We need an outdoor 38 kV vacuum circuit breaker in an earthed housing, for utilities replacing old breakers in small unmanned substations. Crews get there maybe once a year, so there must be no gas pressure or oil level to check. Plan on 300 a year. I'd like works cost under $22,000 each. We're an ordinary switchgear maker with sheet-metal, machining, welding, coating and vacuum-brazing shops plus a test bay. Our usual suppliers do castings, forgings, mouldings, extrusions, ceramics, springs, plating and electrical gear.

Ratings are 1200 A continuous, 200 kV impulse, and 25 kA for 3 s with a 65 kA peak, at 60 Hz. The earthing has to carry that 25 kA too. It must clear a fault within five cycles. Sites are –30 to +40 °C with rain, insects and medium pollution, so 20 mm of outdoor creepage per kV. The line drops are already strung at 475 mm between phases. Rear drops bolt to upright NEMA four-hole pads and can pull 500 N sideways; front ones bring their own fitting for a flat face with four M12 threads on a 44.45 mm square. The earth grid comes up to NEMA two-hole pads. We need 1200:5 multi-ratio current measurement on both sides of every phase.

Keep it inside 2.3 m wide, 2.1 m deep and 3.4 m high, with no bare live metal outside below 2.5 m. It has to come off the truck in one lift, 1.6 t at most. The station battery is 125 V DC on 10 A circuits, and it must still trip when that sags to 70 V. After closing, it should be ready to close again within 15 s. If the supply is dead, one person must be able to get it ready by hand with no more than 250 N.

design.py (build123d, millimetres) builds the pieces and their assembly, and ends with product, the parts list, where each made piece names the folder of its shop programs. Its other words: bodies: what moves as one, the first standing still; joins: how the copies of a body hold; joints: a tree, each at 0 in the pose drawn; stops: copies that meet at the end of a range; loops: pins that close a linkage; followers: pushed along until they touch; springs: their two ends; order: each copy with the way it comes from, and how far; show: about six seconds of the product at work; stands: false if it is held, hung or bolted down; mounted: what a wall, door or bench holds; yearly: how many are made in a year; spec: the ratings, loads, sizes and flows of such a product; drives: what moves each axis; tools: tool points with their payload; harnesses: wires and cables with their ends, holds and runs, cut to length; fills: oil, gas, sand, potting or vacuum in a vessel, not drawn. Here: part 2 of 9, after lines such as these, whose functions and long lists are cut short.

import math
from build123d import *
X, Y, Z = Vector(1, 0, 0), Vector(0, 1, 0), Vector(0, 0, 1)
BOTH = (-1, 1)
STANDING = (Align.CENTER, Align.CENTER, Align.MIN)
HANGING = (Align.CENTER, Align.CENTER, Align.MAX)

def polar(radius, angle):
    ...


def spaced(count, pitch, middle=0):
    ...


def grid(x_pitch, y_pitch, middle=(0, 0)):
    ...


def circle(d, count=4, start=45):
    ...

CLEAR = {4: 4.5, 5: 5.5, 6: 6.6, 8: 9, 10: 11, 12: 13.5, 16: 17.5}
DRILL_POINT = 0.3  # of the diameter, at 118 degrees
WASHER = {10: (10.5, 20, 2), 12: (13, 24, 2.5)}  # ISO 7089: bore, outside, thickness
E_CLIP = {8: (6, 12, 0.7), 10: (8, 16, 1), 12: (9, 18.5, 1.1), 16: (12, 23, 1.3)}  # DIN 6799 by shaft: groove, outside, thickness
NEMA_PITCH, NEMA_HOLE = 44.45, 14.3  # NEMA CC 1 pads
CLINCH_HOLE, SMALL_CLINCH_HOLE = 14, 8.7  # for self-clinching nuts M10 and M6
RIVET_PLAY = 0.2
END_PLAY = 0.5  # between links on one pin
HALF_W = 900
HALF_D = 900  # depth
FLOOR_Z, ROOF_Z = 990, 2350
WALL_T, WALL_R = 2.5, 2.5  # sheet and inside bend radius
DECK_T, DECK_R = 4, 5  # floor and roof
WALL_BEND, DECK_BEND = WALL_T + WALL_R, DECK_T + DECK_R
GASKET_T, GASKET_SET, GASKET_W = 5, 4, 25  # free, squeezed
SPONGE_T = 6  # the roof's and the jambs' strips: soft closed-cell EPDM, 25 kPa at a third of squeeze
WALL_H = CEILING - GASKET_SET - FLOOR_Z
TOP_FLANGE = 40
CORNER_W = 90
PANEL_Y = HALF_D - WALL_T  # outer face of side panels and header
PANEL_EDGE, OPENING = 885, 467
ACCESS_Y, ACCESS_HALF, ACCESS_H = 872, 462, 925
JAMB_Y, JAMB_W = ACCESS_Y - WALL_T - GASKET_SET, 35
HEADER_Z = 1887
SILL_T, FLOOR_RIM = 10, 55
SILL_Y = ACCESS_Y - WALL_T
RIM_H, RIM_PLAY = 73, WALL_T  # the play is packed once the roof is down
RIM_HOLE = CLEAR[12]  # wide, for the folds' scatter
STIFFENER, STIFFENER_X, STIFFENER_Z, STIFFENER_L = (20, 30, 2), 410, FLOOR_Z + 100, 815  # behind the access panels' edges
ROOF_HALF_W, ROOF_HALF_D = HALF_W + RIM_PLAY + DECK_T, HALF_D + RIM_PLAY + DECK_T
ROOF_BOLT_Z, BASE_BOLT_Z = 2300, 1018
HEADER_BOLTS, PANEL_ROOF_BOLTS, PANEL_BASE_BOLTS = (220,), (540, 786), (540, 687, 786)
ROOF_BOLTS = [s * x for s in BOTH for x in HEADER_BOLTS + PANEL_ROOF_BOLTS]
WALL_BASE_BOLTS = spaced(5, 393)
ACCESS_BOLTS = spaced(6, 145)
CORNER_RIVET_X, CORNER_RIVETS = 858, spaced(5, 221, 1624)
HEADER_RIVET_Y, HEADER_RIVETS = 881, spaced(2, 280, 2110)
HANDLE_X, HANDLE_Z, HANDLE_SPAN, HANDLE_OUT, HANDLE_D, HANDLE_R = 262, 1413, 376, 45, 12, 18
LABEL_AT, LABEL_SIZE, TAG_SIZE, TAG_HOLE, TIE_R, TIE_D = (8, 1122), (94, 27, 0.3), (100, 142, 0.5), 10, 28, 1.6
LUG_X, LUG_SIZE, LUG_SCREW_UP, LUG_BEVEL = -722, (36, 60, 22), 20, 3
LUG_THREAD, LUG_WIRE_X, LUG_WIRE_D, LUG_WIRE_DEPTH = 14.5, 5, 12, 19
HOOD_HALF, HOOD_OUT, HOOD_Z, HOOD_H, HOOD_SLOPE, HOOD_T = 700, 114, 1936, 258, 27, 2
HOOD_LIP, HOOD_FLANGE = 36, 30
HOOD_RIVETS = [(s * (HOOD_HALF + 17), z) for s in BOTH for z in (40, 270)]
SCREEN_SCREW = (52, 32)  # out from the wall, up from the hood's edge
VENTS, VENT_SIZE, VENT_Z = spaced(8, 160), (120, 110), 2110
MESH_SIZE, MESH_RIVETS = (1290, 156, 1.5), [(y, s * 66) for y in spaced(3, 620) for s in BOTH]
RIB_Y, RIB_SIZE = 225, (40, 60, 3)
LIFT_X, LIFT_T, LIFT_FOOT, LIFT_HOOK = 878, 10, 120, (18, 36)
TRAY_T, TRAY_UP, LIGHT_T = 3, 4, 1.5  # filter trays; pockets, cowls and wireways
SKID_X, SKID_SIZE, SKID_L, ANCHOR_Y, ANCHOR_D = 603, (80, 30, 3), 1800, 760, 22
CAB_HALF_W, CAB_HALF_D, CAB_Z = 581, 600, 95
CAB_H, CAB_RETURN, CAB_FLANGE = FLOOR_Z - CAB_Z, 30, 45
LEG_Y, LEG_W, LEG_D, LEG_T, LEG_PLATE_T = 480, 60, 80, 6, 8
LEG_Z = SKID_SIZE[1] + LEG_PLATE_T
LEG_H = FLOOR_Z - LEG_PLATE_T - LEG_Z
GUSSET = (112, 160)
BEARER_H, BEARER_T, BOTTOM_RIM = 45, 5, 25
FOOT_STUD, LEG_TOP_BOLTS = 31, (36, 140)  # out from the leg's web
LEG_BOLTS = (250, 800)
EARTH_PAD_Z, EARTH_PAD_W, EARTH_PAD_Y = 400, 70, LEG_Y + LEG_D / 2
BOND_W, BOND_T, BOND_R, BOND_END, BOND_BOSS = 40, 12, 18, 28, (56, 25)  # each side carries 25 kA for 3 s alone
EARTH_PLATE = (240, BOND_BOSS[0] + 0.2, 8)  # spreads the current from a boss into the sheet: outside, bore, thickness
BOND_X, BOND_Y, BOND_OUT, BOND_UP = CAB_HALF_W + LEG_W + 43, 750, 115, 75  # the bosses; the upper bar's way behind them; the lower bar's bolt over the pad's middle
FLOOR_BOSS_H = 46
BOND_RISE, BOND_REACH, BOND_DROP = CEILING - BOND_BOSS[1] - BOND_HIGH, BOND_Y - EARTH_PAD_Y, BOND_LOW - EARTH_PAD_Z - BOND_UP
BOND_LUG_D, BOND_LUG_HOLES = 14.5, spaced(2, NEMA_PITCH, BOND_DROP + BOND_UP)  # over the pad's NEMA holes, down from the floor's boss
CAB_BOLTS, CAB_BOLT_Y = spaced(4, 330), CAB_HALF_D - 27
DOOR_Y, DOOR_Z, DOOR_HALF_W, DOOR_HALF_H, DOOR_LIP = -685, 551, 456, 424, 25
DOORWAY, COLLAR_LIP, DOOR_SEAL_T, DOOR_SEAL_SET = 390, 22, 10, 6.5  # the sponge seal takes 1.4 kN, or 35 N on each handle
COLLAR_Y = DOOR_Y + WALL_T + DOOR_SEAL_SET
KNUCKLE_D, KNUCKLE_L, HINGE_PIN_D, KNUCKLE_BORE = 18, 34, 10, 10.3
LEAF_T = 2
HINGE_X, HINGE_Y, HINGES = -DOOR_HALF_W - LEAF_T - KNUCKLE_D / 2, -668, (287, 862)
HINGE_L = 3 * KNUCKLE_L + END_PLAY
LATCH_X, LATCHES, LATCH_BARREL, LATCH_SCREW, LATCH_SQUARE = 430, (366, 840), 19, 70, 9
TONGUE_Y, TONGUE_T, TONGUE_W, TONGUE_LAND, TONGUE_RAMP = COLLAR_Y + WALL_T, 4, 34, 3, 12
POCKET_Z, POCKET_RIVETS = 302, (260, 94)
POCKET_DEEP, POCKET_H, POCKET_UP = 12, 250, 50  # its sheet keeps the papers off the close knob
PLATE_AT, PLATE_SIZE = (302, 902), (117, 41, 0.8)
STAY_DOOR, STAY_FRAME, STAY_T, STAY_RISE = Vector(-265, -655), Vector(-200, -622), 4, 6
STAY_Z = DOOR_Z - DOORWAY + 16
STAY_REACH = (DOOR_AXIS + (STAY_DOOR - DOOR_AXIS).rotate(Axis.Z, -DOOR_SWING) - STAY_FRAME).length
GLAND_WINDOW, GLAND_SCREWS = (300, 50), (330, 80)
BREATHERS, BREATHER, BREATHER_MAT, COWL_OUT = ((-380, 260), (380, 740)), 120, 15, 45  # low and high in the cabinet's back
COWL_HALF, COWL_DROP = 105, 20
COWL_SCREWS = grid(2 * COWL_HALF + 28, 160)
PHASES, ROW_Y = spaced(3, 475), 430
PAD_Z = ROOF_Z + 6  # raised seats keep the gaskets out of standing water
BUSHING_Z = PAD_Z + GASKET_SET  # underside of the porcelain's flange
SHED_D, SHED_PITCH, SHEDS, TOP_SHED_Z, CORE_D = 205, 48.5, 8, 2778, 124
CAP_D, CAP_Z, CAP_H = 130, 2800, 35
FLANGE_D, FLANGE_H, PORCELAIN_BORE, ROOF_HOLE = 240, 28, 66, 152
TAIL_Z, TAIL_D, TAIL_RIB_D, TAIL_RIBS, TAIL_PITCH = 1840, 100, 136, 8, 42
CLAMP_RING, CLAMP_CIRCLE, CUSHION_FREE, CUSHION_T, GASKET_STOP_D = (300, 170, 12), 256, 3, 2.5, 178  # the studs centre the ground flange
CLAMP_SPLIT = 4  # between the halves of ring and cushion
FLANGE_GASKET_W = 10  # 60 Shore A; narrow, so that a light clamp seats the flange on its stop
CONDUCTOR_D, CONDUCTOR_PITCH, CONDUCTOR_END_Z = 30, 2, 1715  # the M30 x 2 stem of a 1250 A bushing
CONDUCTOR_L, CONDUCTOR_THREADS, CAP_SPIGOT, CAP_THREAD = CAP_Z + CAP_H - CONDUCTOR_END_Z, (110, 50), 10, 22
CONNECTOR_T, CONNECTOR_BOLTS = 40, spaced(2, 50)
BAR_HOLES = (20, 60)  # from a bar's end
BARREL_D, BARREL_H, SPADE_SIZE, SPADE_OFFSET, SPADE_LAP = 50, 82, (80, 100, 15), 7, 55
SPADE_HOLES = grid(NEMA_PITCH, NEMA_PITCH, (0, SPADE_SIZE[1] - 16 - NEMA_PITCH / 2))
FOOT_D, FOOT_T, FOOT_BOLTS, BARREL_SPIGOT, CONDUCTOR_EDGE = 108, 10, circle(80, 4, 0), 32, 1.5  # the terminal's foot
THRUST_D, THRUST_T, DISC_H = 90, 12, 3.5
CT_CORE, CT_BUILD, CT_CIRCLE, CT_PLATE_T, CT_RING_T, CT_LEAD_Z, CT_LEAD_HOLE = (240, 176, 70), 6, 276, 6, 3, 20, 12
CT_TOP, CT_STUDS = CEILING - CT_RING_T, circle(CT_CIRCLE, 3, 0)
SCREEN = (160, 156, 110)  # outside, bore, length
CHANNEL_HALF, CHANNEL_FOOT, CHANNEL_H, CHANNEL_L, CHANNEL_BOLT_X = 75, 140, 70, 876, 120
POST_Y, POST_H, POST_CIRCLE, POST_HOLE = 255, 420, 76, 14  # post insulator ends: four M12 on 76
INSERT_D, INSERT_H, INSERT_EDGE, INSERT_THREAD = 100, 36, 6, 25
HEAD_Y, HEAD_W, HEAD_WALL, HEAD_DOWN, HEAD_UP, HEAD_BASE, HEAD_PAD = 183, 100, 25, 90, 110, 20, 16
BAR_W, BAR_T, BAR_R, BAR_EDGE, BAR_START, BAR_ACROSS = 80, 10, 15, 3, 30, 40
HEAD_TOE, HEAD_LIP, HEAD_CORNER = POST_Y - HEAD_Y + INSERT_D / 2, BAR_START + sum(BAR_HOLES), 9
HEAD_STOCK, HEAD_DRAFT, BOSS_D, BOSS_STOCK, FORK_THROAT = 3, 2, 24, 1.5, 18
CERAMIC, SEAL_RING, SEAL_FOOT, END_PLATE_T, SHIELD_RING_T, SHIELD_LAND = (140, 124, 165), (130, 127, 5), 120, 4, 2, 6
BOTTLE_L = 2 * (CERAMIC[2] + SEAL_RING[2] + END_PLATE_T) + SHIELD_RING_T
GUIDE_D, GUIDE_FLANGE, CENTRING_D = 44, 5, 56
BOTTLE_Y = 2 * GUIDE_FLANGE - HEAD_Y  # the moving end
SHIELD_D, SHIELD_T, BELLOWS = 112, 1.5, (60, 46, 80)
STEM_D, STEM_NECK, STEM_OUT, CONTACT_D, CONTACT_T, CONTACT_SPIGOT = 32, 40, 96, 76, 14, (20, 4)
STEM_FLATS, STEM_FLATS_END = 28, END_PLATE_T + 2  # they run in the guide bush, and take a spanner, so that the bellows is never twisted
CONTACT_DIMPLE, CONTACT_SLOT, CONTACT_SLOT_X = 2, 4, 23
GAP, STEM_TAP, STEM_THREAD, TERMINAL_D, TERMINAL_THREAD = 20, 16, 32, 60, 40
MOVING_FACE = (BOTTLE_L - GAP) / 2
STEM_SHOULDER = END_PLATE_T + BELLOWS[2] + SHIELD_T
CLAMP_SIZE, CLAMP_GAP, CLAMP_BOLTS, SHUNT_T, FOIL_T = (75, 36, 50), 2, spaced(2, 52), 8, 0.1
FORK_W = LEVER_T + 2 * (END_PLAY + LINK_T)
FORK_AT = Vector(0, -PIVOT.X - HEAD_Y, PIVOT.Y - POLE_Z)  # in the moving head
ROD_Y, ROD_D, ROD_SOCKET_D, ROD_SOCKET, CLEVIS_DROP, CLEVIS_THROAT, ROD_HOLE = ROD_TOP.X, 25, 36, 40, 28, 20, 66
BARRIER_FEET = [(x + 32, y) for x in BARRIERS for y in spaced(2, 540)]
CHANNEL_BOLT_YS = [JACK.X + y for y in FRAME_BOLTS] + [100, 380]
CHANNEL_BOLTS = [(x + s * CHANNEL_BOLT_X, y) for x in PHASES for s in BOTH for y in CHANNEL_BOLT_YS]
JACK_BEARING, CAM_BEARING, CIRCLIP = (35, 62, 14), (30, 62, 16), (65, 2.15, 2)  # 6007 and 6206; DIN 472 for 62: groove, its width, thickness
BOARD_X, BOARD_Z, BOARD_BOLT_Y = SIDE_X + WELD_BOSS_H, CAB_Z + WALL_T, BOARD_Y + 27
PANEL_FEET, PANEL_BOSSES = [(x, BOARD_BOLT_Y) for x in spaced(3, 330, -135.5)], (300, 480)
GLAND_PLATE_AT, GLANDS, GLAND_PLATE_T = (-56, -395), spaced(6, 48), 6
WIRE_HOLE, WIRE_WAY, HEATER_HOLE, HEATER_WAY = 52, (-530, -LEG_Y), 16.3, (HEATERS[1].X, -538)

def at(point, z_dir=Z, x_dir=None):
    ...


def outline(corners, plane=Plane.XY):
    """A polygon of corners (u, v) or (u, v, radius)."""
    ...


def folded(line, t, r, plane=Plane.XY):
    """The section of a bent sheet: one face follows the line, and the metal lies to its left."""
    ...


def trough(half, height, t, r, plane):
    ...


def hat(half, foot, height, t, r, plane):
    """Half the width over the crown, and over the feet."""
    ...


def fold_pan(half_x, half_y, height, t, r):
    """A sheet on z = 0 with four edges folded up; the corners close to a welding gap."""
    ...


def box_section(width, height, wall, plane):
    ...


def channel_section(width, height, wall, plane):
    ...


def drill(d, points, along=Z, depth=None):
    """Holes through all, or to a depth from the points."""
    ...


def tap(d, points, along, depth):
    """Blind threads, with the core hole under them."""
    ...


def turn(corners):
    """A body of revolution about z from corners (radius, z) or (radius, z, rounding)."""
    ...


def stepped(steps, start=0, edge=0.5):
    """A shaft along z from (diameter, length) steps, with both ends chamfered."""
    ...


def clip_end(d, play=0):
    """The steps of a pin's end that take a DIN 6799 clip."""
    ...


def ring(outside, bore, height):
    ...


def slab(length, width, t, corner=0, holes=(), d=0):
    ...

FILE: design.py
def make_cap_screw(d, length):  # ISO 4762
    head, key = {4: (7, 3), 5: (8.5, 4), 6: (10, 5), 8: (13, 6)}[d]
    with BuildPart() as piece:
        Cylinder(head / 2, d, align=STANDING)
        Cylinder(d / 2, length, align=HANGING)
        with BuildSketch(Plane.XY.offset(d)):
            RegularPolygon(key / 2, 6, major_radius=False)
        extrude(amount=-0.55 * d, mode=Mode.SUBTRACT)
    return piece.part


def make_circlip():
    groove, _, t = CIRCLIP
    with BuildPart() as piece:
        with BuildSketch():
            Circle(groove / 2)
            with Locations((1, 0)):
                Circle(groove / 2 - 4.5, mode=Mode.SUBTRACT)
            with Locations(*[polar(groove / 2 - 3.7, s * 18) for s in BOTH]):
                Circle(3.6)
                Circle(1.25, mode=Mode.SUBTRACT)
            Rectangle(groove, 12, align=(Align.MIN, Align.CENTER), mode=Mode.SUBTRACT)
        extrude(amount=t)
    return piece.part


def make_washer(d):
    bore, outside, t = WASHER[d]
    return ring(outside, bore, t)


def make_rivet(d, grip):
    with BuildPart() as piece:
        r, high = 0.875 * d, 0.6 * d
        turn([(0, high), (r, high, high - 0.1), (r, 0), (d / 2, 0), (d / 2, -grip), (r, -grip), (r, -grip - high, high - 0.1), (0, -grip - high)])
    return piece.part


def make_stud(d, length):  # weld studs and grooved pins
    with BuildPart() as piece:
        stepped([(d, length)], edge=d / 20)
    return piece.part


def make_clip(shaft):
    groove, outside, t = E_CLIP[shaft]
    with BuildPart() as piece:
        with BuildSketch():
            Circle(outside / 2)
            Circle(groove / 2, mode=Mode.SUBTRACT)
            Rectangle(outside, 0.84 * groove, align=(Align.MIN, Align.CENTER), mode=Mode.SUBTRACT)
        extrude(amount=t)
    return piece.part


# ---------------------------------------------------------------- stand
def make_skid():
    with BuildPart() as piece:
        extrude(box_section(*SKID_SIZE, Plane.XZ), SKID_L / 2, both=True)
        drill(ANCHOR_D, [(0, s * ANCHOR_Y) for s in BOTH])
    return piece.part


def make_leg():
    with BuildPart() as piece:
        extrude(channel_section(LEG_D, LEG_W, LEG_T, Plane.XY), LEG_H)
        drill(CLEAR[12], [(0, 0, z - LEG_Z) for z in LEG_BOLTS], Y)
    return piece.part


def make_foot_plate():
    return slab(LEG_W, LEG_D, LEG_PLATE_T, 2, [(FOOT_STUD - LEG_W / 2, 0)], CLEAR[16])


def make_head_plate():
    length = LEG_W + GUSSET[0]
    return slab(length, LEG_D, LEG_PLATE_T, 2, [(x - length / 2, 0) for x in LEG_TOP_BOLTS], CLEAR[12])


def make_gusset():
    with BuildPart() as piece:
        extrude(outline([(0, 0), (0, -GUSSET[1]), (2, -GUSSET[1]), (GUSSET[0], -2), (GUSSET[0], 0)]), LEG_T / 2, both=True)
    return piece.part


def make_earth_pad():  # NEMA two-hole pad, with a third hole for the bonding bar
    x = BOND_X - CAB_HALF_W - LEG_W - EARTH_PAD_W / 2
    with BuildPart() as piece:
        with BuildSketch(), Locations((0, -NEMA_PITCH)):
            RectangleRounded(EARTH_PAD_W, NEMA_PITCH + BOND_UP + 25, 2, align=(Align.CENTER, Align.MIN))
        extrude(amount=LEG_T)
        drill(NEMA_HOLE, [(x, y) for y in spaced(2, NEMA_PITCH)])
        drill(CLEAR[12], [(x, BOND_UP)])
    return piece.part


def make_roof_boss():  # welded through the roof, and tapped blind to keep the rain out; its lower face stays bare
    with BuildPart() as piece:
        stepped([(BOND_BOSS[0], BOND_BOSS[1] + DECK_T + EARTH_PLATE[2])])
        tap(12, [(0, 0)], Z, 22)
    return piece.part


def make_earth_plate():  # welded to its boss, and all round its rim to the floor or roof
    return ring(*EARTH_PLATE)


def make_floor_boss():  # welded through the floor; both faces stay bare
    with BuildPart() as piece:
        stepped([(BOND_BOSS[0], FLOOR_BOSS_H)])
        drill(12, [(0, 0)])
    return piece.part


def bend_bond(*corners):
    """Flat bar, bent the flat way along corners (y, z); it begins along y."""
    with BuildLine(Plane.YZ) as path:
        FilletPolyline(*corners, radius=BOND_R + BOND_T / 2)
    with BuildSketch(Plane((0, *corners[0]), X, Y)) as bar:
        Rectangle(BOND_W, BOND_T)
    sweep(bar.sketch, path.line)


def make_upper_bond():  # from the floor's boss to the roof's
    low, high = BOND_T / 2, BOND_RISE - BOND_T / 2
    with BuildPart() as piece:
        bend_bond((-BOND_END, low), (BOND_OUT, low), (BOND_OUT, high), (-BOND_END, high))
        drill(CLEAR[12], [(0, 0)])
    return piece.part


def make_lower_bond():  # from the floor's boss down over the earth pad, so that the station's lug bolts on copper
    top, back = -BOND_T / 2, BOND_T / 2 - BOND_REACH
    with BuildPart() as piece:
        bend_bond((BOND_END, top), (back, top), (back, -BOND_LUG_HOLES[-1] - BOND_END))
        drill(CLEAR[12], [(0, 0)])
        drill(CLEAR[12], [(0, 0, -BOND_DROP)], Y)
        drill(BOND_LUG_D, [(0, 0, -drop) for drop in BOND_LUG_HOLES], Y)
    return piece.part


# ---------------------------------------------------------------- cabinet and door
def cabinet_end():
    """Front or back: the outer face on y = 0, folded toward +y."""
    extrude(trough(CAB_HALF_W, CAB_RETURN, WALL_T, WALL_R, Plane.XY), CAB_H - WALL_BEND)
    extrude(folded([(CAB_FLANGE, CAB_H), (0, CAB_H), (0, CAB_H - 20)], WALL_T, WALL_R, Plane.YZ), CAB_HALF_W - WALL_BEND - WALL_T, both=True)
    drill(CLINCH_HOLE, [(x, CAB_HALF_D - CAB_BOLT_Y, CAB_H) for x in CAB_BOLTS])


def make_cabinet_front():
    with BuildPart() as piece:
        cabinet_end()
        with Locations((0, 0, DOOR_Z - CAB_Z)):
            Box(2 * DOORWAY, 4 * WALL_T, 2 * DOORWAY, mode=Mode.SUBTRACT)
    return piece.part


def make_cabinet_back():
    with BuildPart() as piece:
        cabinet_end()
        with BuildSketch(Plane.XZ), Locations(*[(-x, z - CAB_Z) for x, z in BREATHERS]), GridLocations(0, 16, 1, 7):
            SlotOverall(BREATHER, 8)
        extrude(amount=-WALL_T, mode=Mode.SUBTRACT)
        drill(5, [(u - x, 0, z + v - COWL_DROP - CAB_Z) for x, z in BREATHERS for u, v in COWL_SCREWS], Y)
    return piece.part


def fold_pocket(half, deep, high):
    """A hat on z = 0, shut at its +y end."""
    extrude(hat(half + LIGHT_T, half + 24, deep + LIGHT_T, LIGHT_T, LIGHT_T, Plane.XZ), high, both=True)
    extrude(folded([(high - 10, deep), (high + LIGHT_T, deep), (high + LIGHT_T, 1)], LIGHT_T, LIGHT_T, Plane.YZ), half - 2 * LIGHT_T, both=True)


def make_breather_cowl():  # keeps the rain off the mat, and is unscrewed to change it
    with BuildPart() as piece:
        fold_pocket(COWL_HALF, COWL_OUT, COWL_HALF)
        drill(CLEAR[5], COWL_SCREWS)
    return piece.part


def make_breather_frame():  # the mat slides in from above
    with BuildPart() as piece:
        fold_pocket(BREATHER / 2 + 15, BREATHER_MAT, BREATHER / 2 + 15)
        with BuildSketch(), GridLocations(BREATHER / 2 + 4, 0, 2, 1):
            RectangleRounded(BREATHER / 2 - 4, BREATHER, 6)
        extrude(amount=2 * BREATHER_MAT, mode=Mode.SUBTRACT)
    return piece.part


def make_breather_mat():
    return slab(BREATHER + 28, BREATHER + 30 + 2 * LIGHT_T, BREATHER_MAT)


def make_cabinet_side():
    with BuildPart() as piece:
        Box(WALL_T, 2 * (CAB_HALF_D - CAB_RETURN), CAB_H - WALL_BEND, align=(Align.MAX, Align.CENTER, Align.MIN))
        extrude(folded([(0, CAB_H - 20), (0, CAB_H), (-20, CAB_H)], WALL_T, WALL_R, Plane.XZ), CAB_HALF_D - CAB_FLANGE - 1, both=True)
        drill(CLEAR[12], [(0, s * LEG_Y, z - CAB_Z) for s in BOTH for z in LEG_BOLTS], X)
    return piece.part


def make_cabinet_bottom():
    half_x, half_y = CAB_HALF_W - WALL_T, CAB_HALF_D - WALL_T
    with BuildPart() as piece:
        extrude(trough(half_x, BOTTOM_RIM, WALL_T, WALL_R, Plane.XZ), half_y - WALL_BEND, both=True)
        extrude(trough(half_y, BOTTOM_RIM, WALL_T, WALL_R, Plane.YZ), half_x - WALL_BEND, both=True)
        with Locations(GLAND_PLATE_AT):
            Box(*GLAND_WINDOW, 4 * WALL_T, mode=Mode.SUBTRACT)
        drill(CLEAR[6], grid(*GLAND_SCREWS, GLAND_PLATE_AT))
        drill(CLEAR[8], PANEL_FEET)
    return piece.part


def make_collar():
    """One side of the doorway's raised rim; its lip turns out to carry water off and runs on over the next one's end."""
    high = -COLLAR_Y - CAB_HALF_D
    with BuildPart() as piece:
        extrude(folded([(COLLAR_LIP, high), (0, high), (0, 0)], WALL_T, WALL_R, Plane.YZ), DOORWAY, both=True)
        with Locations((DOORWAY, WALL_BEND + WALL_T, high)):
            Box(COLLAR_LIP, COLLAR_LIP - WALL_BEND - WALL_T, WALL_T, align=(Align.MIN, Align.MIN, Align.MAX))
        with Locations((-DOORWAY, WALL_BEND + WALL_T, high)):
            Box(WALL_BEND + WALL_T - 0.3, COLLAR_LIP - WALL_BEND - WALL_T, WALL_T, align=(Align.MAX, Align.MIN, Align.MAX))
    return piece.part


def make_door():
    """The outer face on z = 0, y pointing down."""
    with BuildPart() as piece:
        fold_pan(DOOR_HALF_W, DOOR_HALF_H, DOOR_LIP, WALL_T, WALL_R)
        drill(LATCH_BARREL + 0.5, [(LATCH_X, DOOR_Z - z) for z in LATCHES])
        drill(CLEAR[5], [(LATCH_X, DOOR_Z - z + LATCH_SCREW) for z in LATCHES])
        drill(4 + RIVET_PLAY, grid(*POCKET_RIVETS, (0, DOOR_Z - POCKET_Z)))
    return piece.part


def make_door_seal():
    return slab(2 * DOORWAY + COLLAR_LIP + 4, COLLAR_LIP - 4, DOOR_SEAL_T)


def make_pocket():  # holds the drawings inside the door
    with BuildPart() as piece:
        fold_pocket(POCKET_RIVETS[0] / 2 - 12, POCKET_DEEP, POCKET_H / 2)
        drill(4 + RIVET_PLAY, grid(*POCKET_RIVETS, (0, POCKET_UP)))
    return piece.part


def make_hinge_post():
    reach = -HINGE_Y - CAB_HALF_D - KNUCKLE_D / 2
    with BuildPart() as piece:
        with BuildSketch():
            Rectangle(reach, HINGE_L, align=(Align.MIN, Align.CENTER))
            with Locations((reach, 0)):
                RectangleRounded(12, KNUCKLE_L + 6, 3, mode=Mode.SUBTRACT)
        extrude(amount=LEG_T / 2, both=True)
    return piece.part


def make_knuckle():
    with BuildPart() as piece:
        stepped([(KNUCKLE_D, KNUCKLE_L)], edge=1)
        Hole(KNUCKLE_BORE / 2)
    return piece.part


def make_hinge_leaf():  # spreads the knuckle's load, and keeps the door's edge off the fixed knuckles
    return slab(DOOR_LIP - WALL_BEND, KNUCKLE_L - 2 * END_PLAY, LEAF_T, 2)


def make_hinge_pin():
    """A clip at each end; z = 0 where the lower groove ends."""
    end = clip_end(HINGE_PIN_D)
    with BuildPart() as piece:
        stepped([*reversed(end), (HINGE_PIN_D, HINGE_L), *end], -sum(length for _, length in end))
    return piece.part


def make_latch_body():
    """Quarter-turn latch: z = 0 on the door's face, +z outward, y up."""
    with BuildPart() as piece:
        with BuildSketch(), Locations((0, -LATCH_SCREW / 2)):
            SlotOverall(112, 28, rotation=90)
        extrude(amount=10)
        chamfer(piece.edges().group_by(Axis.Z)[-1], 2)
        Cylinder(LATCH_BARREL / 2, TONGUE_Y - DOOR_Y - 0.2, align=HANGING)
        Hole(7)
        drill(5, [(0, -LATCH_SCREW)], depth=8.5)
    return piece.part


def make_latch_handle():
    with BuildPart() as piece:
        stepped([(13.9, TONGUE_Y - DOOR_Y + 10), (24, 28)], DOOR_Y - TONGUE_Y)
        with BuildSketch(Plane.XY.offset(28)), Locations((0, -54)):
            SlotOverall(126, 18, rotation=90)
        extrude(amount=9)
        with Locations((0, 0, DOOR_Y - TONGUE_Y)):
            Box(LATCH_SQUARE, LATCH_SQUARE, TONGUE_T - 0.3, align=HANGING)
        drill(6, [(0, 0, DOOR_Y - TONGUE_Y)], depth=12)
    return piece.part


def make_latch_tongue():
    with BuildPart() as piece:
        with BuildSketch():
            with Locations((-10, 0)):
                RectangleRounded(42, TONGUE_W, 6)
            Rectangle(LATCH_SQUARE + 0.2, LATCH_SQUARE + 0.2, mode=Mode.SUBTRACT)
        extrude(amount=TONGUE_T)
        for s in BOTH:  # ramps draw the door onto its seal
            toe = s * (TONGUE_LAND + TONGUE_T / math.tan(math.radians(TONGUE_RAMP)))
            extrude(outline([(s * TONGUE_LAND, TONGUE_T), (toe, 0), (toe, TONGUE_T)], Plane.YZ), 40, both=True, mode=Mode.SUBTRACT)
    return piece.part


def make_stay_bracket():
    return slab(30, 2 * (STAY_DOOR.Y - DOOR_Y - WALL_T), LEG_T, 2)


def make_stay_block():
    with BuildPart() as piece:
        stepped([(25, STAY_Z - DOOR_Z + DOORWAY)])
    return piece.part


def make_stay_brace():  # takes the stay's pull from the cabinet's front into its bottom
    high, step_up = DOOR_Z - DOORWAY - BOARD_Z, BOTTOM_RIM - WALL_T + 1
    with BuildPart() as piece:
        extrude(outline([(0, step_up), (WALL_T, step_up), (WALL_T, 5), (WALL_T + 5, 0), (high, 0), (high, 6), (6, high), (0, high)]), DECK_T)
    return piece.part


def make_stay_pin():
    with BuildPart() as piece:
        stepped([(16, STAY_RISE), (10, STAY_T + 0.3), *clip_end(10)])
    return piece.part


def make_door_stay():
    """The slot's end stops the door."""
    near = (STAY_FRAME - STAY_DOOR).length - 5
    with BuildPart() as piece:
        with BuildSketch():
            with Locations((STAY_REACH / 2, 0)):
                SlotCenterToCenter(STAY_REACH, 25)
            SlotCenterPoint(((near + STAY_REACH) / 2, 0), (STAY_REACH - 0.15, 0), 10.3, mode=Mode.SUBTRACT)
            Circle(10.3 / 2, mode=Mode.SUBTRACT)
        extrude(amount=STAY_T)
    return piece.part


def make_rating_plate():
    return slab(*PLATE_SIZE, 3)


# ---------------------------------------------------------------- high-voltage housing
def make_floor():  # its corners are welded shut, and it fits round the jambs
    half_x, half_y, notch = HALF_W - WALL_T, PANEL_Y - WALL_T, SILL_Y - SILL_T
    with BuildPart() as piece:
        fold_pan(half_x, half_y, FLOOR_RIM, DECK_T, DECK_R)
        with GridLocations(0, 2 * HALF_D, 1, 2):
            for half, y in ((OPENING - JAMB_W - 0.5, notch), (OPENING + WALL_T + 0.5, JAMB_Y - WALL_T - 0.5), (OPENING + WALL_BEND + 0.5, half_y - DECK_BEND - 2)):
                Box(2 * half, 2 * (HALF_D - y), 4 * FLOOR_RIM, mode=Mode.SUBTRACT)
        drill(BOND_BOSS[0] + 0.2, [(s * BOND_X, BOND_Y) for s in BOTH])
        drill(CLEAR[10], [(s * x, 0, BASE_BOLT_Z - FLOOR_Z) for s in BOTH for x in PANEL_BASE_BOLTS], Y)
        drill(CLEAR[10], [(0, y, BASE_BOLT_Z - FLOOR_Z) for y in WALL_BASE_BOLTS], X)
        drill(CLEAR[12], [(s * LUG_X, -s * half_y, BASE_BOLT_Z - FLOOR_Z) for s in BOTH], Y, 10)
        drill(CLEAR[12], [p for x in LEG_TOP_BOLTS for p in grid(2 * (CAB_HALF_W + x), 2 * LEG_Y)])
        drill(CLEAR[10], [(x, s * CAB_BOLT_Y) for s in BOTH for x in CAB_BOLTS] + CHANNEL_BOLTS)
        drill(CLEAR[8], BARRIER_FEET)
        drill(ROD_HOLE, [(x, ROD_Y) for x in PHASES])
        drill(WIRE_HOLE, [WIRE_WAY])
        drill(HEATER_HOLE, [HEATER_WAY])
    return piece.part


def make_bearer():  # channel 80 x 45 x 5 across the floor, over the legs
    with BuildPart() as piece:
        extrude(channel_section(LEG_D, BEARER_H, BEARER_T, Plane.YZ), PANEL_EDGE, both=True)
        drill(CLEAR[12], [(s * (CAB_HALF_W + x), 0) for s in BOTH for x in LEG_TOP_BOLTS])
        drill(WIRE_HOLE, [(WIRE_WAY[0], 0)])
    return piece.part


def make_sill():  # tapped M10 for the access panel
    return slab(2 * (OPENING - JAMB_W - 1), FLOOR_RIM, SILL_T, 0, [(x, BASE_BOLT_Z - FLOOR_Z - FLOOR_RIM / 2) for x in ACCESS_BOLTS], 10)


def make_side_wall():
    """The outer face on x = 0; both ends wrap the corners."""
    with BuildPart() as piece:
        extrude(folded([(-CORNER_W, -HALF_D), (0, -HALF_D), (0, HALF_D), (-CORNER_W, HALF_D)], WALL_T, WALL_R), WALL_H - WALL_BEND)
        extrude(folded([(0, WALL_H - 20), (0, WALL_H), (-TOP_FLANGE, WALL_H)], WALL_T, WALL_R, Plane.XZ), PANEL_Y - TOP_FLANGE - 1, both=True)
        drill(6 + RIVET_PLAY, [(CORNER_RIVET_X - HALF_W, 0, z - FLOOR_Z) for z in CORNER_RIVETS], Y)
        drill(CLINCH_HOLE, [(0, y, ROOF_BOLT_Z - FLOOR_Z) for y in ROOF_BOLTS], X)
        drill(CLEAR[10], [(0, y, BASE_BOLT_Z - FLOOR_Z) for y in WALL_BASE_BOLTS], X)
        drill(6 + RIVET_PLAY, [(0, y, HOOD_Z + z - FLOOR_Z) for y, z in HOOD_RIVETS], X)
        drill(4 + RIVET_PLAY, [(0, y, VENT_Z + z - FLOOR_Z) for y, z in MESH_RIVETS], X)
        with BuildSketch(Plane.YZ), Locations(*[(y, VENT_Z - FLOOR_Z) for y in VENTS]):
            RectangleRounded(*VENT_SIZE, 12)
        extrude(amount=-WALL_T, mode=Mode.SUBTRACT)
    return piece.part


def right_panel():
    """The outer face on y = 0, the jamb's edge on x = 0."""
    width, deep = PANEL_EDGE - OPENING, PANEL_Y - JAMB_Y
    extrude(folded([(-JAMB_W, deep), (0, deep), (0, 0), (width, 0)], WALL_T, WALL_R), WALL_H - WALL_BEND)
    extrude(folded([(TOP_FLANGE, WALL_H), (0, WALL_H), (0, WALL_H - 20)], WALL_T, WALL_R, Plane.YZ.offset(width)), WALL_BEND + WALL_T - width)
    drill(6 + RIVET_PLAY, [(CORNER_RIVET_X - OPENING, 0, z - FLOOR_Z) for z in CORNER_RIVETS], Y)
    drill(CLINCH_HOLE, [(x - OPENING, 0, ROOF_BOLT_Z - FLOOR_Z) for x in PANEL_ROOF_BOLTS], Y)
    drill(CLEAR[10], [(x - OPENING, 0, BASE_BOLT_Z - FLOOR_Z) for x in PANEL_BASE_BOLTS], Y)
    drill(5 + RIVET_PLAY, [(0, PANEL_Y - HEADER_RIVET_Y, z - FLOOR_Z) for z in HEADER_RIVETS], X)


def make_right_panel():
    with BuildPart() as piece:
        right_panel()
    return piece.part


def make_left_panel():
    with BuildPart() as piece:
        right_panel()
        mirror(about=Plane.YZ, mode=Mode.REPLACE)
        drill(CLEAR[12], [(LUG_X + OPENING, 0, BASE_BOLT_Z - FLOOR_Z)], Y)
    return piece.part


def make_header():
    """The outer face on y = 0; its lower fold keeps the access panel's top against the gaskets."""
    high, half = FLOOR_Z + WALL_H - HEADER_Z, OPENING - WALL_BEND
    with BuildPart() as piece:
        extrude(folded([(TOP_FLANGE, high), (0, high), (0, 0), (PANEL_Y - ACCESS_Y - 0.2, 0)], WALL_T, WALL_R, Plane.YZ), half, both=True)
        extrude(trough(OPENING, 27, WALL_T, WALL_R, Plane.XY.offset(WALL_BEND)), high - 2 * WALL_BEND)
        drill(5 + RIVET_PLAY, [(0, PANEL_Y - HEADER_RIVET_Y, z - HEADER_Z) for z in HEADER_RIVETS], X)
        drill(CLINCH_HOLE, [(s * x, 0, ROOF_BOLT_Z - HEADER_Z) for s in BOTH for x in HEADER_BOLTS], Y)
    return piece.part


def make_access_panel():
    with BuildPart() as piece:
        Box(2 * ACCESS_HALF, WALL_T, ACCESS_H - WALL_BEND, align=(Align.CENTER, Align.MIN, Align.MIN))
        extrude(folded([(30, ACCESS_H), (0, ACCESS_H), (0, ACCESS_H - 20)], WALL_T, WALL_R, Plane.YZ), OPENING - JAMB_W - 5, both=True)  # stiffening fold
        drill(CLEAR[10], [(x, 0, BASE_BOLT_Z - FLOOR_Z) for x in ACCESS_BOLTS], Y)
    return piece.part


def make_panel_stiffener():  # a wind of 500 Pa lifts the panel 0.5 of its gaskets' 2 of squeeze
    with BuildPart() as piece:
        extrude(box_section(*STIFFENER, Plane.XY), STIFFENER_L)
    return piece.part


def make_handle():
    with BuildPart() as piece:
        with BuildLine() as path:
            FilletPolyline((-HANDLE_SPAN / 2, 0), (-HANDLE_SPAN / 2, HANDLE_OUT), (HANDLE_SPAN / 2, HANDLE_OUT), (HANDLE_SPAN / 2, 0), radius=HANDLE_R)
        with BuildSketch(Plane((-HANDLE_SPAN / 2, 0, 0), z_dir=Y)):
            Circle(HANDLE_D / 2)
        sweep(path=path.line)
    return piece.part


def make_handle_rose():
    return ring(34, HANDLE_D + 0.3, DECK_T)


def make_jamb_gasket():
    return slab(ACCESS_H - WALL_BEND, GASKET_W, SPONGE_T)


def make_roof_gasket():  # the roof's own weight squeezes it
    return slab(2 * (PANEL_Y - WALL_BEND) - GASKET_W, GASKET_W, SPONGE_T)


def make_rim_packing():  # pushed up behind the roof's rim: one at each side, two between the corners in front and behind
    return slab(2 * (HALF_W - CORNER_W - 1), 20, WALL_T, 0, [(x, 0) for x in ROOF_BOLTS], RIM_HOLE)


def make_roof():
    """Upside down, its top on z = 0. Stainless, so that no magnetic ring closes round a phase."""
    with BuildPart() as piece:
        fold_pan(ROOF_HALF_W, ROOF_HALF_D, RIM_H, DECK_T, DECK_R)
        drill(RIM_HOLE, [(x, 0, ROOF_Z - ROOF_BOLT_Z) for x in ROOF_BOLTS], Y)
        drill(RIM_HOLE, [(0, y, ROOF_Z - ROOF_BOLT_Z) for y in ROOF_BOLTS], X)
        drill(ROOF_HOLE, [(x, s * ROW_Y) for s in BOTH for x in PHASES])
        drill(BOND_BOSS[0] + 0.2, [(s * BOND_X, -BOND_Y) for s in BOTH])
    return piece.part


def make_roof_rib():
    with BuildPart() as piece:
        extrude(box_section(*RIB_SIZE, Plane.YZ), HALF_W - TOP_FLANGE - 10, both=True)
    return piece.part


def make_lifting_lug():
    """Stands over a rib, edge on to the sling, and hooks over the rim that carries the walls."""
    rim, (wide, drop) = ROOF_HALF_W - LIFT_X, LIFT_HOOK
    with BuildPart() as piece:
        extrude(outline([(-LIFT_FOOT, 0), (rim, 0, DECK_BEND - 1), (rim, -drop), (rim + wide, -drop, 8), (rim + wide, 84, 40), (-28, 84, 30), (-LIFT_FOOT, 10)]), LIFT_T / 2, both=True)
        drill(32, [(0, 44)])
    return piece.part


def make_hood():
    """Stands on the wall at x = 0, open below."""
    rise, reach = math.tan(math.radians(HOOD_SLOPE)), HOOD_HALF + HOOD_FLANGE
    bend = 2 * HOOD_T
    top = HOOD_H + (HOOD_OUT - bend) * rise
    with BuildPart() as piece:
        extrude(folded([(HOOD_T, -reach), (HOOD_T, -HOOD_HALF), (HOOD_OUT, -HOOD_HALF), (HOOD_OUT, HOOD_HALF), (HOOD_T, HOOD_HALF), (HOOD_T, reach)], HOOD_T, HOOD_T), top)
        slope = [(0, top - HOOD_LIP), (bend, top - HOOD_LIP), (bend, top - HOOD_T), (HOOD_OUT - bend, HOOD_H + bend * rise - HOOD_T), (HOOD_OUT - bend, HOOD_H - HOOD_T),
                 (HOOD_OUT, HOOD_H - HOOD_T)]
        extrude(outline(slope + [(HOOD_OUT, top + 1), (0, top + 1)], Plane.XZ), reach, both=True, mode=Mode.SUBTRACT)
        drill(6 + RIVET_PLAY, [(0, y, z) for y, z in HOOD_RIVETS], X)
        drill(CLEAR[6], [(SCREEN_SCREW[0], 0, SCREEN_SCREW[1])], Y)
    return piece.part


def make_hood_lid():
    """x runs down the slope from the wall, to which it is seam welded; the end lips are cut plumb."""
    rise = math.tan(math.radians(HOOD_SLOPE))
    length, half = (HOOD_OUT + 3) / math.cos(math.radians(HOOD_SLOPE)), HOOD_HALF + HOOD_T
    lip = HOOD_LIP - HOOD_T
    with BuildPart() as piece:
        extrude(folded([(half, -lip), (half, HOOD_T), (-half, HOOD_T), (-half, -lip)], HOOD_T, HOOD_T, Plane.YZ), length + lip * rise)
        side = [(0, HOOD_T), (0, 0), (4, 0), (4, -HOOD_T), (4 + lip * rise, -lip), (length + (lip - HOOD_T) * rise, -lip), (length, -HOOD_T), (length, HOOD_T)]
        extrude(outline([(4, HOOD_T)] + side[3:], Plane.XZ), half, both=True, mode=Mode.INTERSECT)
        Box(4, 2 * (HOOD_HALF - HOOD_T), HOOD_T, align=(Align.MIN, Align.CENTER, Align.MIN))
    return piece.part


def make_filter_tray():
    """Slotted tray in the hood's mouth; the screws at its ends hold it."""
    half = HOOD_HALF - HOOD_T
    with BuildPart() as piece:
        extrude(trough(half, 40, TRAY_T, TRAY_T, Plane.YZ), HOOD_OUT / 2 - 5, both=True)
        with BuildSketch(), GridLocations(0, 165, 1, 8):
            RectangleRounded(HOOD_OUT - 40, 145, 8)
        extrude(amount=TRAY_T, mode=Mode.SUBTRACT)
        drill(6, [(SCREEN_SCREW[0] - HOOD_OUT / 2, 0, SCREEN_SCREW[1] - TRAY_UP)], Y)
    return piece.part


def make_filter_mat():
    return slab(HOOD_OUT - 2 * HOOD_T - 1, 2 * (HOOD_HALF - 9), 15)


def make_vent_screen():  # framed wire mesh over a wall's vents
    return slab(*MESH_SIZE, 5, MESH_RIVETS, 4 + RIVET_PLAY)


def make_earth_lug():
    """Bolted from inside onto a bare patch of the panel; the earth wire is clamped in its upright bore."""
    wide, high, thick = LUG_SIZE
    with BuildPart() as piece:
        Box(wide, high, thick, align=STANDING)
        chamfer(piece.edges().filter_by(Axis.Y).group_by(Axis.Z)[-1], LUG_BEVEL)
        tap(12, [(0, 0)], Z, LUG_THREAD)
        drill(LUG_WIRE_D, [(LUG_WIRE_X, high / 2, thick / 2)], Y, LUG_WIRE_DEPTH)
        with Locations(at((LUG_WIRE_X, high / 2 - LUG_WIRE_DEPTH, thick / 2), -Y)):
            Cone(LUG_WIRE_D / 2, 0, DRILL_POINT * LUG_WIRE_D, align=STANDING, mode=Mode.SUBTRACT)
        drill(8, [(-wide / 2, LUG_SCREW_UP, thick / 2)], X, wide / 2 + LUG_WIRE_X)
    return piece.part


def make_warning_label():
    return slab(*LABEL_SIZE, 3)

def make_tag():
    return slab(*TAG_SIZE, 3, [(0, TAG_SIZE[1] / 2 - 14)], TAG_HOLE)


def make_tag_tie():
    with BuildPart() as piece:
        Torus(TIE_R, TIE_D / 2)
    return piece.part


# ---------------------------------------------------------------- bushings
def make_porcelain(stock=0):
    """z = 0 under the flange, whose rim is ground. The ribbed tail passes the roof and the current transformer.

    Bore and ends have a conducting glaze, which the end cushions keep at the conductor's potential. So have neck and flange, which the clamp
    earths. So no air gap is stressed, and the porcelain takes 8.6 kV/mm at 200 kV.
    """
    core, rim, tail, rib = CORE_D / 2, SHED_D / 2, TAIL_D / 2, TAIL_RIB_D / 2
    top, foot = CAP_Z - CUSHION_T - BUSHING_Z, TAIL_Z - BUSHING_Z
    corners = [(PORCELAIN_BORE / 2, top), (PORCELAIN_BORE / 2, foot), (tail, foot, 3)]
    for k in range(TAIL_RIBS):
        z = foot + 30 + k * TAIL_PITCH
        corners += [(tail, z - 9, 5), (rib, z - 4.5, 4), (rib, z + 4.5, 4), (tail, z + 9, 5)]
    corners += [(tail, z + 25, 5), (core + 5, z + 45, 5), (core + 5, 0, 4), (FLANGE_D / 2 + stock, 0, 3), (FLANGE_D / 2 + stock, FLANGE_H, 3), (core, FLANGE_H, 12)]
    for k in reversed(range(SHEDS)):
        z = TOP_SHED_Z - k * SHED_PITCH - BUSHING_Z
        corners += [(core, z - 10, 7), (rim, z - 5, 4.5), (rim, z + 5, 4.5), (core, z + 20, 7) if k else (core, top)]
    with BuildPart() as piece:
        turn(corners)
    return piece.part


def make_bushing_cap():
    """Screwed and soldered on the conductor. Its top is a NEMA four-hole face, tapped M12, and is tapped M10 for the terminal."""
    spigot, bore = PORCELAIN_BORE / 2 - 1, CONDUCTOR_D / 2
    with BuildPart() as piece:
        turn([(bore, -CAP_SPIGOT), (spigot, -CAP_SPIGOT, 1), (spigot, 0), (CAP_D / 2, 0, 1), (CAP_D / 2, CAP_H, 4), (bore, CAP_H)])
        tap(12, [(*p, CAP_H) for p in grid(NEMA_PITCH, NEMA_PITCH)], Z, CAP_THREAD)
        tap(10, [p + Z * CAP_H for p in FOOT_BOLTS], Z, CAP_THREAD)
    return piece.part


def make_terminal_foot():
    """Brazed to the barrel and bolted on the cap, in any of four positions."""
    with BuildPart() as piece:
        turn([(BARREL_SPIGOT / 2, 0), (FOOT_D / 2, 0), (FOOT_D / 2, FOOT_T, 2), (BARREL_SPIGOT / 2, FOOT_T)])
        drill(CLEAR[10], FOOT_BOLTS)
    return piece.part


def make_terminal_barrel():
    with BuildPart() as piece:
        stepped([(BARREL_SPIGOT - 0.1, FOOT_T + 1)], 0.5)
        turn([(0, FOOT_T), (BARREL_D / 2, FOOT_T, 1), (BARREL_D / 2, BARREL_H, 12), (0, BARREL_H)])
        with Locations((SPADE_OFFSET, 0, BARREL_H - SPADE_LAP)):
            Box(BARREL_D, BARREL_D, BARREL_H, align=(Align.MIN, Align.CENTER, Align.MIN), mode=Mode.SUBTRACT)
    return piece.part


def make_terminal_spade():  # NEMA four-hole pad
    wide, high, t = SPADE_SIZE
    half = [(24, -SPADE_LAP), (24, -10, 8), (wide / 2, 8, 8), (wide / 2, high, 10)]
    with BuildPart() as piece:
        extrude(outline(half + [(-u, *rest) for u, *rest in reversed(half)]), t)
        drill(NEMA_HOLE, SPADE_HOLES)
    return piece.part


def make_conductor():
    """Threaded at both ends."""
    with BuildPart() as piece:
        stepped([(CONDUCTOR_D, CONDUCTOR_L)], edge=CONDUCTOR_EDGE)
    return piece.part


def make_stud_connector():
    """Screwed on the conductor and turned to face the bus link, whose four bolts draw its slit shut."""
    with BuildPart() as piece:
        with BuildSketch():
            RectangleRounded(BAR_W, CONNECTOR_T, BAR_EDGE)
            Circle(CONDUCTOR_D / 2, mode=Mode.SUBTRACT)
            Rectangle(BAR_W, CLAMP_GAP, align=(Align.MIN, Align.CENTER), mode=Mode.SUBTRACT)
        extrude(amount=sum(BAR_HOLES))
        drill(CLEAR[12], [(x, 0, z) for x in CONNECTOR_BOLTS for z in BAR_HOLES], Y)
    return piece.part


def make_end_cushion():  # semiconducting grade
    return ring(THRUST_D, PORCELAIN_BORE, CUSHION_FREE)


def make_thrust_washer():  # centres the conductor in the tail
    bore, spigot = CONDUCTOR_D / 2 + 0.25, PORCELAIN_BORE / 2 - 1
    with BuildPart() as piece:
        turn([(bore, -THRUST_T), (THRUST_D / 2, -THRUST_T, 5), (THRUST_D / 2, 0, 1), (spigot, 0), (spigot, 8, 1), (bore, 8)])
    return piece.part


def make_disc_spring():  # DIN 2093 B 63, as pressed
    with BuildPart() as piece:
        turn([(15.5, DISC_H - 2.5), (31.5, 0), (31.5, 2.5), (15.5, DISC_H)])
    return piece.part


def make_bushing_pad():
    return ring(CLAMP_RING[0], ROOF_HOLE, PAD_Z - ROOF_Z)


def make_flange_gasket():
    outside = FLANGE_D - 10
    return ring(outside, outside - 2 * FLANGE_GASKET_W, GASKET_T)


def make_gasket_stop():  # the porcelain's flange comes to rest on it
    return ring(GASKET_STOP_D, ROOF_HOLE, GASKET_SET)


def half_ring(outside, bore, t):
    Cylinder(outside / 2, t, align=STANDING)
    Hole(bore / 2)
    split(bisect_by=Plane.XZ.offset(-CLAMP_SPLIT / 2), keep=Keep.BOTTOM)


def make_clamp_cushion():  # semiconducting grade
    with BuildPart() as piece:
        half_ring(FLANGE_D - 4, CLAMP_RING[1] + 30, CUSHION_FREE)
    return piece.part


def make_clamp_ring():  # in halves, which go on from the sides under the sheds
    with BuildPart() as piece:
        half_ring(*CLAMP_RING)
        drill(CLEAR[12], circle(CLAMP_CIRCLE)[:2])
    return piece.part


def make_ct_core():
    return ring(*CT_CORE)


def make_ct_winding():  # 240 turns, 1200:5 with five taps
    outside, bore, high = CT_CORE
    with BuildPart() as piece:
        with BuildSketch(Plane.XZ), Locations(((outside + bore) / 4, high / 2)):
            RectangleRounded((outside - bore) / 2 + 2 * CT_BUILD, high + 2 * CT_BUILD, CT_BUILD)
            Rectangle((outside - bore) / 2, high, mode=Mode.SUBTRACT)
        revolve(axis=Axis.Z)
        drill(CT_LEAD_HOLE, [(0, outside / 2, CT_LEAD_Z)], Y, 2 * CT_BUILD)  # for the leads
    return piece.part


def make_earth_screen():  # centres the transformer, and keeps the bushing's field off its winding
    return ring(*SCREEN)


def make_ct_ring():  # carries the transformer's studs under the roof; the screen is welded flush into its bore
    return ring(CT_CIRCLE + 36, SCREEN[0] + 0.3, CT_RING_T)


def make_ct_plate():  # one above and one below each transformer
    with BuildPart() as piece:
        Cylinder(CT_CIRCLE / 2 + 18, CT_PLATE_T, align=STANDING)
        Hole(SCREEN[0] / 2 + 0.5)
        drill(CLEAR[10], CT_STUDS)
    return piece.part


# ---------------------------------------------------------------- vacuum interrupter
def make_ceramic():
    with BuildPart() as piece:
        add(ring(*CERAMIC))
        chamfer(piece.edges().filter_by(GeomType.CIRCLE), 0.8)
    return piece.part


def end_plate(bore):
    """Not magnetic; its rim is round, to ease the field."""
    with BuildPart() as piece:
        add(ring(CERAMIC[0], bore, END_PLATE_T))
        fillet(piece.edges().filter_by(GeomType.CIRCLE).group_by(SortBy.RADIUS)[-1], 1.2)
    return piece.part


def make_moving_end_plate():
    return end_plate(GUIDE_D)


def make_fixed_end_plate():
    return end_plate(STEM_NECK + 0.1)


def make_seal_ring():
    """Soft copper, brazed by its foot to the end plate and on edge to the ceramic: it yields as the end plate shrinks."""
    outside, bore, high = SEAL_RING
    with BuildPart() as piece:
        add(ring(outside, bore, high))
        add(ring(outside, SEAL_FOOT, (outside - bore) / 2))
    return piece.part


def spun(line):
    with BuildPart() as piece:
        revolve(folded(line, SHIELD_T, 3 * SHIELD_T, Plane.XZ), Axis.Z)
    return piece.part


def make_vapour_shield():
    wide, neck = SHIELD_D / 2, 48
    return spun([(CONTACT_D / 2 + 2, -105), (neck, -105), (neck, -90), (wide, -65), (wide, 65), (neck, 90), (neck, 105)])


def make_shield_ring():
    """Its flange is brazed between the ceramics, and its collar to the vapour shield."""
    bore = SHIELD_D + 0.1
    with BuildPart() as piece:
        Cylinder(CERAMIC[0] / 2 - 1, SHIELD_RING_T, align=STANDING)
        Cylinder(SHIELD_D / 2 + SHIELD_RING_T, SHIELD_LAND, align=STANDING)
        Hole(bore / 2)
    return piece.part


def make_end_shield():
    return spun([(BELLOWS[0] / 2 + 6, 0), (SHIELD_D / 2, 0), (SHIELD_D / 2, 32)])


def make_bellows_shield():
    return spun([(STEM_D / 2 + 0.05, 0), (BELLOWS[0] / 2 + 7, 0), (BELLOWS[0] / 2 + 7, 40)])


def make_bellows():  # formed, 0.15 wall; 80 long open, 100 closed
    return ring(*BELLOWS)


def make_moving_stem():
    with BuildPart() as piece:
        stepped([(STEM_D, STEM_OUT + STEM_SHOULDER), (STEM_NECK, MOVING_FACE - CONTACT_T - STEM_SHOULDER), CONTACT_SPIGOT], -STEM_OUT)
        cut_flats(STEM_FLATS, -STEM_OUT, STEM_OUT + STEM_FLATS_END)
        tap(STEM_TAP, [(0, 0, -STEM_OUT)], Z, STEM_THREAD)
    return piece.part


def make_fixed_stem():
    start, terminal = MOVING_FACE + GAP + CONTACT_T, HEAD_Y - BOTTLE_Y - BOTTLE_L
    with BuildPart() as piece:
        stepped([CONTACT_SPIGOT, (STEM_NECK, BOTTLE_L - start), (TERMINAL_D, terminal)], start - CONTACT_SPIGOT[1] - BOTTLE_L)
        tap(STEM_TAP, [(0, 0, terminal)], Z, TERMINAL_THREAD)
    return piece.part


def slotted_contact():
    """Its back on z = 0."""
    spigot, deep = CONTACT_SPIGOT[0] / 2 + 0.05, CONTACT_SPIGOT[1] + 0.1
    turn([(0, deep), (spigot, deep), (spigot, 0), (CONTACT_D / 2, 0, 4), (CONTACT_D / 2, CONTACT_T, 4), (13, CONTACT_T), (11, CONTACT_T - CONTACT_DIMPLE),
          (0, CONTACT_T - CONTACT_DIMPLE)])
    with BuildSketch() as slots, PolarLocations(CONTACT_SLOT_X, 4):
        SlotCenterPoint((0, 20), (0, 40), CONTACT_SLOT)
    extrude(slots.sketch, CONTACT_T, mode=Mode.SUBTRACT)


def make_moving_contact():
    with BuildPart() as piece:
        slotted_contact()
    return piece.part


def make_fixed_contact():
    """The other hand: face to face, the petals lie over each other, and the current's loop drives the arc round the rim."""
    with BuildPart() as piece:
        slotted_contact()
        mirror(about=Plane.XZ, mode=Mode.REPLACE)
    return piece.part


def make_guide_bush():
    with BuildPart() as piece:
        stepped([(GUIDE_D - 0.1, HEAD_WALL), (70, GUIDE_FLANGE), (GUIDE_D - 0.1, END_PLATE_T)], -HEAD_WALL - GUIDE_FLANGE)
        with BuildSketch() as bore:
            Circle(STEM_D / 2 + 0.1)
            Rectangle(STEM_FLATS + 0.2, 2 * STEM_D, mode=Mode.INTERSECT)
            fillet(bore.vertices(), 3.1)
        extrude(amount=2 * HEAD_WALL, both=True, mode=Mode.SUBTRACT)
    return piece.part


def make_centring_ring():
    with BuildPart() as piece:
        stepped([(CENTRING_D - 0.1, HEAD_WALL - GUIDE_FLANGE), (80, GUIDE_FLANGE)], GUIDE_FLANGE - HEAD_WALL)
        Hole(GUIDE_D / 2)
    return piece.part


# ---------------------------------------------------------------- poles
def make_pole_channel():
    with BuildPart() as piece:
        extrude(hat(CHANNEL_HALF, CHANNEL_FOOT, CHANNEL_H, DECK_T, DECK_R, Plane.XZ), CHANNEL_L / 2, both=True)
        drill(POST_HOLE, [p + Y * (s * POST_Y) for s in BOTH for p in circle(POST_CIRCLE)])
        drill(ROD_SOCKET_D + 2, [(0, ROD_Y)])
        drill(CLEAR[10], [(s * CHANNEL_BOLT_X, y) for s in BOTH for y in CHANNEL_BOLT_YS])
    return piece.part


def insert_rim(z, way):
    """A diamond knurl anchors the insert in the resin; its buried edge is round, to ease the field."""
    return [(INSERT_D / 2, z), (INSERT_D / 2, z + way * INSERT_H, INSERT_EDGE), (0, z + way * INSERT_H)]


def make_post_insert():
    with BuildPart() as piece:
        turn([(0, 0), *insert_rim(0, 1)])
        tap(12, circle(POST_CIRCLE), Z, INSERT_THREAD)
    return piece.part


def make_post_insulator():
    boss, core, rim, shoulder, neck = 64, 42, 72, INSERT_H + 10, INSERT_H + 22
    sheds = [corner for z in spaced(8, 38, POST_H / 2) for corner in ((core, z - 7, 4), (rim, z - 2.5, 2.5), (rim, z + 2.5, 2.5), (core, z + 9, 4))]
    end = [(boss, 0, 2), (boss, shoulder, 10), (core, neck, 6)]
    with BuildPart() as piece:
        turn([*reversed(insert_rim(0, 1)), *end, *sheds, *[(r, POST_H - z, rounding) for r, z, rounding in reversed(end)], *insert_rim(POST_H, -1)])
    return piece.part


def head_casting(fork=False):
    """A C that opens toward +y, with stock on its seats and draft both ways from x = 0."""
    foot, floor, pad, top = -HEAD_DOWN - HEAD_STOCK, HEAD_BASE - HEAD_DOWN + HEAD_STOCK, HEAD_UP - HEAD_PAD - HEAD_STOCK, HEAD_UP + HEAD_STOCK
    back, wall, toe, lip = -HEAD_STOCK, HEAD_WALL + HEAD_STOCK, HEAD_TOE + 2, HEAD_LIP + 2
    section = [(back, foot, 10), (toe, foot, 10), (toe, floor, 10), (wall, floor, HEAD_CORNER), (wall, pad, HEAD_CORNER), (lip, pad, 10), (lip, top, 10), (back, top, 20)]
    _, y, z = FORK_AT
    with BuildPart() as piece:
        extrude(outline(section, Plane.YZ), HEAD_W / 2, taper=HEAD_DRAFT)
        fillet(piece.edges().group_by(Axis.X)[-1], 4)
        if fork:
            nose = [(y - 36, 4 - HEAD_DOWN), (y - 16, 4 - HEAD_DOWN, 10), (y + 15, z - 12, 12), (y + 15, z + 15, 14), (y - 14, z + 15, 12),
                    (y - 22, z - FORK_THROAT - 1, 3), (y - 36, z - FORK_THROAT - 1)]
            extrude(outline(nose, Plane.YZ), FORK_W / 2 - 1, taper=HEAD_DRAFT)
            with BuildSketch(Plane.YZ), Locations((y, z)):
                Circle(BOSS_D / 2)
            extrude(amount=FORK_W / 2 + BOSS_STOCK, taper=HEAD_DRAFT)
        mirror(about=Plane.YZ)
    return piece.part
